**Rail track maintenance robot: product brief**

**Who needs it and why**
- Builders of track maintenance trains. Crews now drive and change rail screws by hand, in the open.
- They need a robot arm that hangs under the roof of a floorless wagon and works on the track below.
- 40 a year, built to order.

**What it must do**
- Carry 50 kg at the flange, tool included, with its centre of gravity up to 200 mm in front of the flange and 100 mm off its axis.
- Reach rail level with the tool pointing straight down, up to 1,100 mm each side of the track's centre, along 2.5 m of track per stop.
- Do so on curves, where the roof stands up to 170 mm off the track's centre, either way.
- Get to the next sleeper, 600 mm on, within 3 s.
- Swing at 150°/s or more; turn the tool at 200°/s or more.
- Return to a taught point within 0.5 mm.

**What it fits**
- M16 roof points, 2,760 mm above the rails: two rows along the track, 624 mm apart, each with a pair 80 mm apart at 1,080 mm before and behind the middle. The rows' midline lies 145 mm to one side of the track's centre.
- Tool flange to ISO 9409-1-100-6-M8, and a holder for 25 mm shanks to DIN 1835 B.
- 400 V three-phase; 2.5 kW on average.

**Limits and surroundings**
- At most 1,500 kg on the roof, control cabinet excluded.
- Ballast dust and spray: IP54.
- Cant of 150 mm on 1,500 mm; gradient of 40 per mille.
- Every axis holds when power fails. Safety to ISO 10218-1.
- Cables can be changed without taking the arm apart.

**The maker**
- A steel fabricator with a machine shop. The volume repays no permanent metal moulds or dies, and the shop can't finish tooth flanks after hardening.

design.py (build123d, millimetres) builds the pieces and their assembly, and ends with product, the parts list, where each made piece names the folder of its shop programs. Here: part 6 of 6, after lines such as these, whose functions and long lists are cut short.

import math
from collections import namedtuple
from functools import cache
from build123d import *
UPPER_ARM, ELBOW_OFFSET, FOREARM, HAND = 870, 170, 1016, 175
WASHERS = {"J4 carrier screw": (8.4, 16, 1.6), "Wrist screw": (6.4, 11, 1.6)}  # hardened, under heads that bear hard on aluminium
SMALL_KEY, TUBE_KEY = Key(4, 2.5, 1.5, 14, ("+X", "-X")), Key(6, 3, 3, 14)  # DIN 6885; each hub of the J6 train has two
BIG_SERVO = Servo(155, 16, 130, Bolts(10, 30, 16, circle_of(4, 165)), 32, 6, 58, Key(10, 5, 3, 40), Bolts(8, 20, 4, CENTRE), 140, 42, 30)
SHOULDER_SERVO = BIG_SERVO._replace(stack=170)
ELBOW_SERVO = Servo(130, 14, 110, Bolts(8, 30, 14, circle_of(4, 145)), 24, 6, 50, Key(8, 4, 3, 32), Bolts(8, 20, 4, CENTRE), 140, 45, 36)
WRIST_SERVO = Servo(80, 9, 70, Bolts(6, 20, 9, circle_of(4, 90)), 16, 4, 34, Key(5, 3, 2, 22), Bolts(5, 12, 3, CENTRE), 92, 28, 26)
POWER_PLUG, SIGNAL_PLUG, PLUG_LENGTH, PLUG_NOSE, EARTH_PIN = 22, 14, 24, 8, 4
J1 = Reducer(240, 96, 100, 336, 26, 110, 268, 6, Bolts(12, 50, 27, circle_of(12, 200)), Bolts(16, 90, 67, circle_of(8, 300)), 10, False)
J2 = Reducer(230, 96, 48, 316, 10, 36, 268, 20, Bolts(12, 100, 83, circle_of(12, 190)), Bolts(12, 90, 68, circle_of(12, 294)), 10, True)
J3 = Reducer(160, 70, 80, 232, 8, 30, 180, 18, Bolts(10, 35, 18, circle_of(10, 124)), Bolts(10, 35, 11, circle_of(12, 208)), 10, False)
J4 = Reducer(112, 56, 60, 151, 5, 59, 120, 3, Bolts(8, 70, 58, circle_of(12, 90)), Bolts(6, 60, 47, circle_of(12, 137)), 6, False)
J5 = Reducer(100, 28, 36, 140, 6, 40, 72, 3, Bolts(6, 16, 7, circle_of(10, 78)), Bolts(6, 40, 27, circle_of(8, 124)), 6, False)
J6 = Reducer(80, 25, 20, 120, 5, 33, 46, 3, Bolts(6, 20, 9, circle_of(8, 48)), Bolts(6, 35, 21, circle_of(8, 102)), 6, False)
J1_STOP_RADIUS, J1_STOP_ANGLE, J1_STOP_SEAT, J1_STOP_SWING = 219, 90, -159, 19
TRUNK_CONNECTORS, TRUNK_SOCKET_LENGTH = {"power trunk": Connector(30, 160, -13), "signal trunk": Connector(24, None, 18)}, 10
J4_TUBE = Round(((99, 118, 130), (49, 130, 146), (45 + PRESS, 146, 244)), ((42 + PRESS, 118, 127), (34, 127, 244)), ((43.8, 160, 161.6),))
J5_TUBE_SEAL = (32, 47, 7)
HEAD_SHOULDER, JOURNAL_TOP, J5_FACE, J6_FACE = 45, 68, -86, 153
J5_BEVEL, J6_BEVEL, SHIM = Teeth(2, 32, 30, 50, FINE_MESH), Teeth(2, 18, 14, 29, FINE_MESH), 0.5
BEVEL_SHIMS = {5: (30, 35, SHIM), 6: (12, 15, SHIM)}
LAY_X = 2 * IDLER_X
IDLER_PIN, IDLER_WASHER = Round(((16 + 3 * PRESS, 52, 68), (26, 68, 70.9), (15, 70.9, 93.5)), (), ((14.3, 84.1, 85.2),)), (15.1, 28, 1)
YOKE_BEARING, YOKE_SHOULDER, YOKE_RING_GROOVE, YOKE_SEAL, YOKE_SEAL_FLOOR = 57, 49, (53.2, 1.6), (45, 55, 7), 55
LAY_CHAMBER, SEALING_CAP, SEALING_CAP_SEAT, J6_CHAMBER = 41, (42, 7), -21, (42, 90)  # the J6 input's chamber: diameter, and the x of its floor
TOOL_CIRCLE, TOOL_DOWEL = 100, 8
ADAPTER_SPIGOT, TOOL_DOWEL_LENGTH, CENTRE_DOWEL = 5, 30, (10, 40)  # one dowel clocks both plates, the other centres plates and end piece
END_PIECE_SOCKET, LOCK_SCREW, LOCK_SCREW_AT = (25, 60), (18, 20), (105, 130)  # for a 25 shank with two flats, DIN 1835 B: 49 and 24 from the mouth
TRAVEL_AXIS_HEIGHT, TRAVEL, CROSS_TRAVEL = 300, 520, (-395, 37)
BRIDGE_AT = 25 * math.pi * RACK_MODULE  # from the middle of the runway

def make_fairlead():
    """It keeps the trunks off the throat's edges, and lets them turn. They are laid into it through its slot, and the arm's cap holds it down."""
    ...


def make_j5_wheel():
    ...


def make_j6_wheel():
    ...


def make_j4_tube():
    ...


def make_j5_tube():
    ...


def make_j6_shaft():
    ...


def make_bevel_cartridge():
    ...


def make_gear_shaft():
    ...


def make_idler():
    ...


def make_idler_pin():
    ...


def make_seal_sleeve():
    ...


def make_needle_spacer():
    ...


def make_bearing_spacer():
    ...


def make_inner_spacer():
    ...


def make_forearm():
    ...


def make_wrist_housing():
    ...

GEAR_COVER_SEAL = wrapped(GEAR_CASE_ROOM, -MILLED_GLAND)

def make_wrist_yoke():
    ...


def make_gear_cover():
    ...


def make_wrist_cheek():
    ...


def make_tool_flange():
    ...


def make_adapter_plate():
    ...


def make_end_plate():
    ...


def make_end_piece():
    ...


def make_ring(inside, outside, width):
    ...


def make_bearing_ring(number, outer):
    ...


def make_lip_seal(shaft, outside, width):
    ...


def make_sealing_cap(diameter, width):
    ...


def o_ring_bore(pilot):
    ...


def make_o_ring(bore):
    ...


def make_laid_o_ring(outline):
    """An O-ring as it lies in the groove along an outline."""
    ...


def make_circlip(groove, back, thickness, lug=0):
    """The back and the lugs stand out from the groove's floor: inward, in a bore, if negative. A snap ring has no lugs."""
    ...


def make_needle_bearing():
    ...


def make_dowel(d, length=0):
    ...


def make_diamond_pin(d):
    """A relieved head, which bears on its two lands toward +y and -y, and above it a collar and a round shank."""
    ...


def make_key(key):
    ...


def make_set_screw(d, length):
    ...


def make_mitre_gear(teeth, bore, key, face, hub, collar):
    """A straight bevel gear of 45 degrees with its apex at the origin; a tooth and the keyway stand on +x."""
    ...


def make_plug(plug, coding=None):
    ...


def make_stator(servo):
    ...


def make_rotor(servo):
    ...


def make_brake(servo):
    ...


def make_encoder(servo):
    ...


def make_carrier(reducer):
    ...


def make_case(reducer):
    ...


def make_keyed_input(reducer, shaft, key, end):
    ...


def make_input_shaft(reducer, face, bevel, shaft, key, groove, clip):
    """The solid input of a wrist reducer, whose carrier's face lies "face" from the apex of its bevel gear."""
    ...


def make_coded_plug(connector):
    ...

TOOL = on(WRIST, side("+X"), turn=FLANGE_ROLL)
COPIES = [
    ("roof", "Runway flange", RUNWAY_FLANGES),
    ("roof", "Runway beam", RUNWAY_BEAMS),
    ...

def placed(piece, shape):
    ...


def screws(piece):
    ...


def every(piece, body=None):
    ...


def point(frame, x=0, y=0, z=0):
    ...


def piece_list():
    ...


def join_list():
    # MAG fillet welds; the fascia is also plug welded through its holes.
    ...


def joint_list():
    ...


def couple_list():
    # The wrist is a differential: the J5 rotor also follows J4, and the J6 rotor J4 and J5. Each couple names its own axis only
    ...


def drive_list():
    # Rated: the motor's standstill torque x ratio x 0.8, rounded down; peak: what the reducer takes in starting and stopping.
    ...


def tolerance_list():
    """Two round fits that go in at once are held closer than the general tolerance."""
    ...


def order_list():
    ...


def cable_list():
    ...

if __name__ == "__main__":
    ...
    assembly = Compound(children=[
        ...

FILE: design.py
        *placed("Fairlead", make_fairlead()),  # Fairlead
        *placed("Power trunk plug", make_coded_plug(TRUNK_CONNECTORS["power trunk"])),  # Power trunk plug
        *placed("Signal trunk plug", make_coded_plug(TRUNK_CONNECTORS["signal trunk"])),  # Signal trunk plug
        *placed("J4 tube", make_j4_tube()),  # J4 tube
        *placed("J4 reducer input", make_keyed_input(J4, J4_TUBE.outer[-1][0] + 0.04, TUBE_KEY, -J4.length - 5)),  # J4 reducer input
        *placed("Key 6", make_key(TUBE_KEY)),  # Key 6
        *placed("Circlip 45", make_circlip(43.8, 2.3, 1.5)),  # Circlip 45
        *placed("J5 tube", make_j5_tube()),  # J5 tube
        *placed("Needle bearing", make_needle_bearing()),  # Needle bearing
        *placed("Snap ring 21", make_circlip(21.7, -1.75, 1)),  # Snap ring 21
        *placed("J5 wheel", make_j5_wheel()),  # J5 wheel
        *placed("J5 bevel", make_mitre_gear(J5_BEVEL, 30, TUBE_KEY, face=10, hub=44, collar=35)),  # J5 bevel
        *placed("J5 shim", make_ring(*BEVEL_SHIMS[5])),  # J5 shim
        *placed("Circlip 30", make_circlip(28.6, 3.5, 1.5, lug=5)),  # Circlip 30
        *placed("J5 reducer input", make_input_shaft(J5, -J5_FACE, J5_BEVEL, 30, TUBE_KEY, 28.6, 1.6)),  # J5 reducer input
        *placed("J6 shaft", make_j6_shaft()),  # J6 shaft
        *placed("J6 wheel", make_j6_wheel()),  # J6 wheel
        *placed("J6 bevel", make_mitre_gear(J6_BEVEL, 12, SMALL_KEY, face=8, hub=19, collar=14.6)),  # J6 bevel
        *placed("J6 shim", make_ring(*BEVEL_SHIMS[6])),  # J6 shim
        *placed("Key 4", make_key(SMALL_KEY)),  # Key 4
        *placed("Circlip 12", make_circlip(11.5, 1.8, 1, lug=3.3)),  # Circlip 12
        *placed("Gear shaft", make_gear_shaft()),  # Gear shaft
        *placed("Idler", make_idler()),  # Idler
        *placed("Idler pin", make_idler_pin()),  # Idler pin
        *placed("Idler washer", make_ring(*IDLER_WASHER)),  # Idler washer
        *placed("Circlip 15", make_circlip(14.3, 2.2, 1, lug=3.6)),  # Circlip 15
        *placed("J6 reducer input", make_input_shaft(J6, J6_FACE - LAY_X, J6_BEVEL, 12, SMALL_KEY, 11.5, 1.1)),  # J6 reducer input
        *placed("Forearm", make_forearm()),  # Forearm
        *placed("Bevel cartridge", make_bevel_cartridge()),  # Bevel cartridge
        *placed("Snap ring 47", make_circlip(48.2, -2.3, 1.5)),  # Snap ring 47
        *placed("Tube seal", make_lip_seal(*J5_TUBE_SEAL)),  # Tube seal
        *placed("Wrist dowel", make_dowel(6)),  # Wrist dowel
        *placed("Wrist housing", make_wrist_housing()),  # Wrist housing
        *placed("Seal sleeve", make_seal_sleeve()),  # Seal sleeve
        *placed("Wrist washer", make_ring(*WASHERS["Wrist screw"])),  # Wrist washer
        *placed("J4 carrier washer", make_ring(*WASHERS["J4 carrier screw"])),  # J4 carrier washer
        *placed("Bearing spacer", make_bearing_spacer()),  # Bearing spacer
        *placed("Inner spacer", make_inner_spacer()),  # Inner spacer
        *placed("Needle spacer", make_needle_spacer()),  # Needle spacer
        *placed("Bore clip", make_circlip(25.2, -2.6, 1.2, lug=-4.4)),  # Bore clip
        *placed("Wrist yoke", make_wrist_yoke()),  # Wrist yoke
        *placed("Sealing cap", make_sealing_cap(*SEALING_CAP)),  # Sealing cap
        *placed("Gear cover O-ring", make_laid_o_ring(GEAR_COVER_SEAL)),  # Gear cover O-ring
        *placed("Yoke seal", make_lip_seal(*YOKE_SEAL)),  # Yoke seal
        *placed("Snap ring 52", make_circlip(53.2, -2.3, 1.5)),  # Snap ring 52
        *placed("Gear cover", make_gear_cover()),  # Gear cover
        *placed("Wrist cheek", make_wrist_cheek()),  # Wrist cheek
        *placed("Cheek dowel", make_dowel(6)),  # Cheek dowel
        *placed("Tool flange", make_tool_flange()),  # Tool flange
        *placed("Tool dowel", make_dowel(TOOL_DOWEL, TOOL_DOWEL_LENGTH)),  # Tool dowel
        *placed("Centre dowel", make_dowel(*CENTRE_DOWEL)),  # Centre dowel
        *placed("Adapter plate", make_adapter_plate()),  # Adapter plate
        *placed("End plate", make_end_plate()),  # End plate
        *placed("End piece", make_end_piece()),  # End piece
        *placed("Shank screw", make_set_screw(*LOCK_SCREW)),  # Shank screw
        *placed("Turret motor stator", make_stator(BIG_SERVO)),  # Turret motor stator
        *placed("Turret motor brake", make_brake(BIG_SERVO)),  # Turret motor brake
        *placed("Turret motor encoder", make_encoder(BIG_SERVO)),  # Turret motor encoder
        *placed("Turret motor rotor", make_rotor(BIG_SERVO)),  # Turret motor rotor
        *placed("Turret motor O-ring", make_o_ring(o_ring_bore(BIG_SERVO.pilot))),  # Turret motor O-ring
        *placed("Power plug", make_plug(POWER_PLUG)),  # Power plug
        *placed("Encoder plug", make_plug(SIGNAL_PLUG)),  # Encoder plug
        *placed("J1 reducer case", make_case(J1)),  # J1 reducer case
        *placed("J1 O-ring", make_o_ring(o_ring_bore(J1.pilot))),  # J1 O-ring
        *placed("J1 reducer carrier", make_carrier(J1)),  # J1 reducer carrier
        *placed("J1 dowel", make_diamond_pin(J1.dowel)),  # J1 dowel
        *placed("Shoulder motor stator", make_stator(SHOULDER_SERVO)),  # Shoulder motor stator
        *placed("Shoulder motor brake", make_brake(SHOULDER_SERVO)),  # Shoulder motor brake
        *placed("Shoulder motor encoder", make_encoder(SHOULDER_SERVO)),  # Shoulder motor encoder
        *placed("Shoulder motor rotor", make_rotor(SHOULDER_SERVO)),  # Shoulder motor rotor
        *placed("Shoulder motor O-ring", make_o_ring(o_ring_bore(SHOULDER_SERVO.pilot))),  # Shoulder motor O-ring
        *placed("J2 reducer case", make_case(J2)),  # J2 reducer case
        *placed("J2 O-ring", make_o_ring(o_ring_bore(J2.pilot))),  # J2 O-ring
        *placed("J2 reducer carrier", make_carrier(J2)),  # J2 reducer carrier
        *placed("J2 dowel", make_diamond_pin(J2.dowel)),  # J2 dowel
        *placed("Elbow motor stator", make_stator(ELBOW_SERVO)),  # Elbow motor stator
        *placed("Elbow motor brake", make_brake(ELBOW_SERVO)),  # Elbow motor brake
        *placed("Elbow motor encoder", make_encoder(ELBOW_SERVO)),  # Elbow motor encoder
        *placed("Elbow motor rotor", make_rotor(ELBOW_SERVO)),  # Elbow motor rotor
        *placed("Elbow motor O-ring", make_o_ring(o_ring_bore(ELBOW_SERVO.pilot))),  # Elbow motor O-ring
        *placed("J3 reducer case", make_case(J3)),  # J3 reducer case
        *placed("J3 O-ring", make_o_ring(o_ring_bore(J3.pilot))),  # J3 O-ring
        *placed("J3 reducer carrier", make_carrier(J3)),  # J3 reducer carrier
        *placed("J3 dowel", make_diamond_pin(J3.dowel)),  # J3 dowel
        *placed("Wrist motor stator", make_stator(WRIST_SERVO)),  # Wrist motor stator
        *placed("Wrist motor brake", make_brake(WRIST_SERVO)),  # Wrist motor brake
        *placed("Wrist motor encoder", make_encoder(WRIST_SERVO)),  # Wrist motor encoder
        *placed("Wrist motor rotor", make_rotor(WRIST_SERVO)),  # Wrist motor rotor
        *placed("Wrist motor O-ring", make_o_ring(o_ring_bore(WRIST_SERVO.pilot))),  # Wrist motor O-ring
        *placed("J4 reducer case", make_case(J4)),  # J4 reducer case
        *placed("J4 O-ring", make_o_ring(o_ring_bore(J4.pilot))),  # J4 O-ring
        *placed("J4 reducer carrier", make_carrier(J4)),  # J4 reducer carrier
        *placed("J4 dowel", make_diamond_pin(J4.dowel)),  # J4 dowel
        *placed("J5 reducer case", make_case(J5)),  # J5 reducer case
        *placed("J5 O-ring", make_o_ring(o_ring_bore(J5.pilot))),  # J5 O-ring
        *placed("J5 reducer carrier", make_carrier(J5)),  # J5 reducer carrier
        *placed("J5 dowel", make_diamond_pin(J5.dowel)),  # J5 dowel
        *placed("J6 reducer case", make_case(J6)),  # J6 reducer case
        *placed("J6 O-ring", make_o_ring(o_ring_bore(J6.pilot))),  # J6 O-ring
        *placed("J6 reducer carrier", make_carrier(J6)),  # J6 reducer carrier
        *placed("J6 dowel", make_diamond_pin(J6.dowel)),  # J6 dowel
        *placed("Bearing 6822 inner", make_bearing_ring(6822, False)),  # Bearing 6822 inner
        *placed("Bearing 6822 outer", make_bearing_ring(6822, True)),  # Bearing 6822 outer
        *placed("Bearing 6816 inner", make_bearing_ring(6816, False)),  # Bearing 6816 inner
        *placed("Bearing 6816 outer", make_bearing_ring(6816, True)),  # Bearing 6816 outer
        *placed("Bearing 6809 inner", make_bearing_ring(6809, False)),  # Bearing 6809 inner
        *placed("Bearing 6809 outer", make_bearing_ring(6809, True)),  # Bearing 6809 outer
        *placed("Bearing 6806 inner", make_bearing_ring(6806, False)),  # Bearing 6806 inner
        *placed("Bearing 6806 outer", make_bearing_ring(6806, True)),  # Bearing 6806 outer
        *placed("Bearing 6906 inner", make_bearing_ring(6906, False)),  # Bearing 6906 inner
        *placed("Bearing 6906 outer", make_bearing_ring(6906, True)),  # Bearing 6906 outer
        *placed("Bearing 6801 inner", make_bearing_ring(6801, False)),  # Bearing 6801 inner
        *placed("Bearing 6801 outer", make_bearing_ring(6801, True)),  # Bearing 6801 outer
        *placed("Bearing 6901 inner", make_bearing_ring(6901, False)),  # Bearing 6901 inner
        *placed("Bearing 6901 outer", make_bearing_ring(6901, True)),  # Bearing 6901 outer
        *placed("Bearing 6808 inner", make_bearing_ring(6808, False)),  # Bearing 6808 inner
        *placed("Bearing 6808 outer", make_bearing_ring(6808, True)),  # Bearing 6808 outer
        *screws("J1 carrier screw"),  # J1 carrier screw
        *screws("J2 carrier screw"),  # J2 carrier screw
        *screws("J3 carrier screw"),  # J3 carrier screw
        *screws("J4 carrier screw"),  # J4 carrier screw
        *screws("J5 carrier screw"),  # J5 carrier screw
        *screws("J6 carrier screw"),  # J6 carrier screw
        *screws("J1 case screw"),  # J1 case screw
        *screws("J2 case screw"),  # J2 case screw
        *screws("J3 case screw"),  # J3 case screw
        *screws("J4 case screw"),  # J4 case screw
        *screws("J5 case screw"),  # J5 case screw
        *screws("J6 case screw"),  # J6 case screw
        *screws("J1 motor screw"),  # J1 motor screw
        *screws("J2 motor screw"),  # J2 motor screw
        *screws("J3 motor screw"),  # J3 motor screw
        *screws("J4 motor screw"),  # J4 motor screw
        *screws("J5 motor screw"),  # J5 motor screw
        *screws("J6 motor screw"),  # J6 motor screw
        *screws("J1 pinion screw"),  # J1 pinion screw
        *screws("J3 pinion screw"),  # J3 pinion screw
        *screws("J4 pinion screw"),  # J4 pinion screw
        *screws("J5 pinion screw"),  # J5 pinion screw
        *screws("J6 pinion screw"),  # J6 pinion screw
        *screws("Runway stop screw"),  # Runway stop screw
        *screws("Runway rack screw"),  # Runway rack screw
        *screws("Buffer screw"),  # Buffer screw
        *screws("Bridge stop screw"),  # Bridge stop screw
        *screws("Bridge rack screw"),  # Bridge rack screw
        *screws("Rail screw"),  # Rail screw
        *screws("Travel motor screw"),  # Travel motor screw
        *screws("Bridge box screw"),  # Bridge box screw
        *screws("Trunk chain screw"),  # Trunk chain screw
        *screws("Lead chain screw"),  # Lead chain screw
        *screws("Block screw"),  # Block screw
        *screws("Slide motor screw"),  # Slide motor screw
        *screws("Lead clamp screw"),  # Lead clamp screw
        *screws("Trunk clamp screw"),  # Trunk clamp screw
        *screws("Base bolt"),  # Base bolt
        *screws("Panel screw"),  # Panel screw
        *screws("Socket screw"),  # Socket screw
        *screws("Lid screw"),  # Lid screw
        *screws("Board screw"),  # Board screw
        *screws("Battery screw"),  # Battery screw
        *screws("Sleeve screw"),  # Sleeve screw
        *screws("Stop plate screw"),  # Stop plate screw
        *screws("Centre gear screw"),  # Centre gear screw
        *screws("J2 stop screw"),  # J2 stop screw
        *screws("Back stop screw"),  # Back stop screw
        *screws("Guide clamp screw"),  # Guide clamp screw
        *screws("Arm clamp screw"),  # Arm clamp screw
        *screws("Guide screw"),  # Guide screw
        *screws("Guide cover screw"),  # Guide cover screw
        *screws("Arm cover screw"),  # Arm cover screw
        *screws("Arm cap screw"),  # Arm cap screw
        *screws("Shield screw"),  # Shield screw
        *screws("Breakout screw"),  # Breakout screw
        *screws("Elbow clamp screw"),  # Elbow clamp screw
        *screws("J3 sleeve screw"),  # J3 sleeve screw
        *screws("J3 gear screw"),  # J3 gear screw
        *screws("Nose screw"),  # Nose screw
        *screws("Wrist screw"),  # Wrist screw
        *screws("Gear cover screw"),  # Gear cover screw
        *screws("Cheek screw"),  # Cheek screw
        *screws("Tool screw"),  # Tool screw
        *screws("End piece screw"),  # End piece screw
    ])

    product = {
        "name": "Track maintenance robot: hanging six-axis arm on a gantry",
        "yearly": 40,
        "pieces": piece_list(),
        "bodies": {body: [name for piece in dict.fromkeys(row[1] for row in COPIES) for name in every(piece, body)] for body in dict.fromkeys(row[0] for row in COPIES)},
        "joins": join_list(),
        "tolerances": tolerance_list(),
        "joints": joint_list(),
        # The controller turns the gantry back 10 short of each buffer. J1 to J6 end at the limits of its safety-rated position and speed monitor (ISO 10218-1, PL d),
        # which drops drives and brakes if an axis nears a limit too fast to stop there. So J1 and J2 can meet their stops at 25 degrees a second at most,
        # with 50 J, which the buffers take. The stops are a back-up for that and for moves with the brakes lifted; they are not sized for full speed.
        "stops": [
            {"joint": "travel", "at": -TRAVEL - BRIDGE_AT, "between": ["Buffer-1", "Buffer post-1"]},
            {"joint": "travel", "at": TRAVEL - BRIDGE_AT, "between": ["Buffer-4", "Buffer post-2"]},
            {"joint": "cross travel", "at": CROSS_TRAVEL[0], "between": ["Slide beam-1", "Stop buffer-1"]},
            {"joint": "cross travel", "at": CROSS_TRAVEL[1], "between": ["Slide beam-2", "Stop buffer-2"]},
            *({"joint": "stop pin", "at": way * J1_STOP_SWING, "between": ["Stop pin-1", "Stop plate-1"]} for way in (-1, 1)),
        ],
        "followers": [{"joint": "stop pin", "between": ["Pin buffer-1", "Turret-1"], "pushed": True}],
        "couples": couple_list(),
        "drives": drive_list(),
        "tools": [{"on": "Tool flange-1", "at": point(TOOL, z=HAND), "payload_kg": 50}],
        # The cabinet (400 V, three phases, 12 kVA from the wagon's generator) holds the controller, eight amplifiers and the two-channel
        # stop chain, whose buttons drop the contactors of all drives and brakes. It has the main switch, 20 A fuses and the
        # residual current breaker. Its leads reach the bridge's inlet box by the wagon's festoon, which is left out with it
        # Three 16 mm cables roll in the trunk chain, each to a socket of its own on the base, which takes no other plug.
        #   565 V link, amplifiers J3 (6 A, 15 A peak) and J4 to J6 (2.5 A, 7 A peak): first cable (4 x 1, 12 x 0.5 and four brake pairs), arm socket,
        #     the 16 mm trunk with the same cores, its plug on the breakout, leads of 9 and 7 mm.
        #   565 V link, amplifiers J1 and J2 (13 A, 28 A peak): second cable (8 x 2.5 and two brake pairs), base socket, one 11 mm cable each.
        #   24 V 6 A, brake outputs: a pair in each motor's power cable; the brakes close without power.
        #   5 V 2 A, encoder inputs: third cable, signal socket, 6 mm cables to J1 and J2; the 12 mm trunk, its plug on the breakout and 6 mm leads to J3 to J6.
        #   6 V 1 mA, encoder back-up: battery, 3 mm lead, battery board, 4 mm lead to the back-up and alarm pins of the signal socket.
        #     The cells are changed with the cabinet on. The gantry's encoders count their turns by gears, and need neither cells nor homing.
        #   400 V, two inverters (2 A, 4 A peak): to each gearmotor a 6 mm motor lead (4 x 0.5), a 6 mm lead for brake and protector, and a 4 mm encoder lead.
        #   Earth: a core in every power cable, to the motors' frames, the sockets' shells and the boxes' studs.
        "cables": cable_list(),
        "order": order_list(),
        "show": [
            {"move": {"travel": -280, "cross travel": -230, "J1": 60, "J2": 25, "J3": -5, "J4": 12, "J5": -76.5}, "seconds": 1.5},
            {"move": {"J2": 38, "J3": 25, "J5": -59.5}, "seconds": 0.8},
            {"move": {"J6": 340}, "seconds": 1},
            {"move": {"J1": -130, "J2": 25, "J3": -5, "J4": 192, "J5": 76.5, "J6": 0}, "seconds": 1.6},
            {"move": {"J2": 38, "J3": 25, "J5": 59.5}, "seconds": 0.8},
            {"move": {"J6": 340}, "seconds": 1},
            {"move": {"travel": 0, "cross travel": 0, "J1": 0, "J2": 0, "J3": 0, "J4": 0, "J5": 0, "J6": 0}, "seconds": 1.5},
        ],
        "carries": [{"on": ["End piece-1"], "newtons": 490}],
        "stands": False,
        "mounted": every("Runway beam"),
        # 560 kg for the arm, and an estimate of 660 kg for gantry, runways and end piece.
        "spec": {"grams": 1220000, "volts": 400, "watts": 2500, "ip": 54, "mates": [["Tool flange-1", f"PCD {TOOL_CIRCLE}"]]},
    }
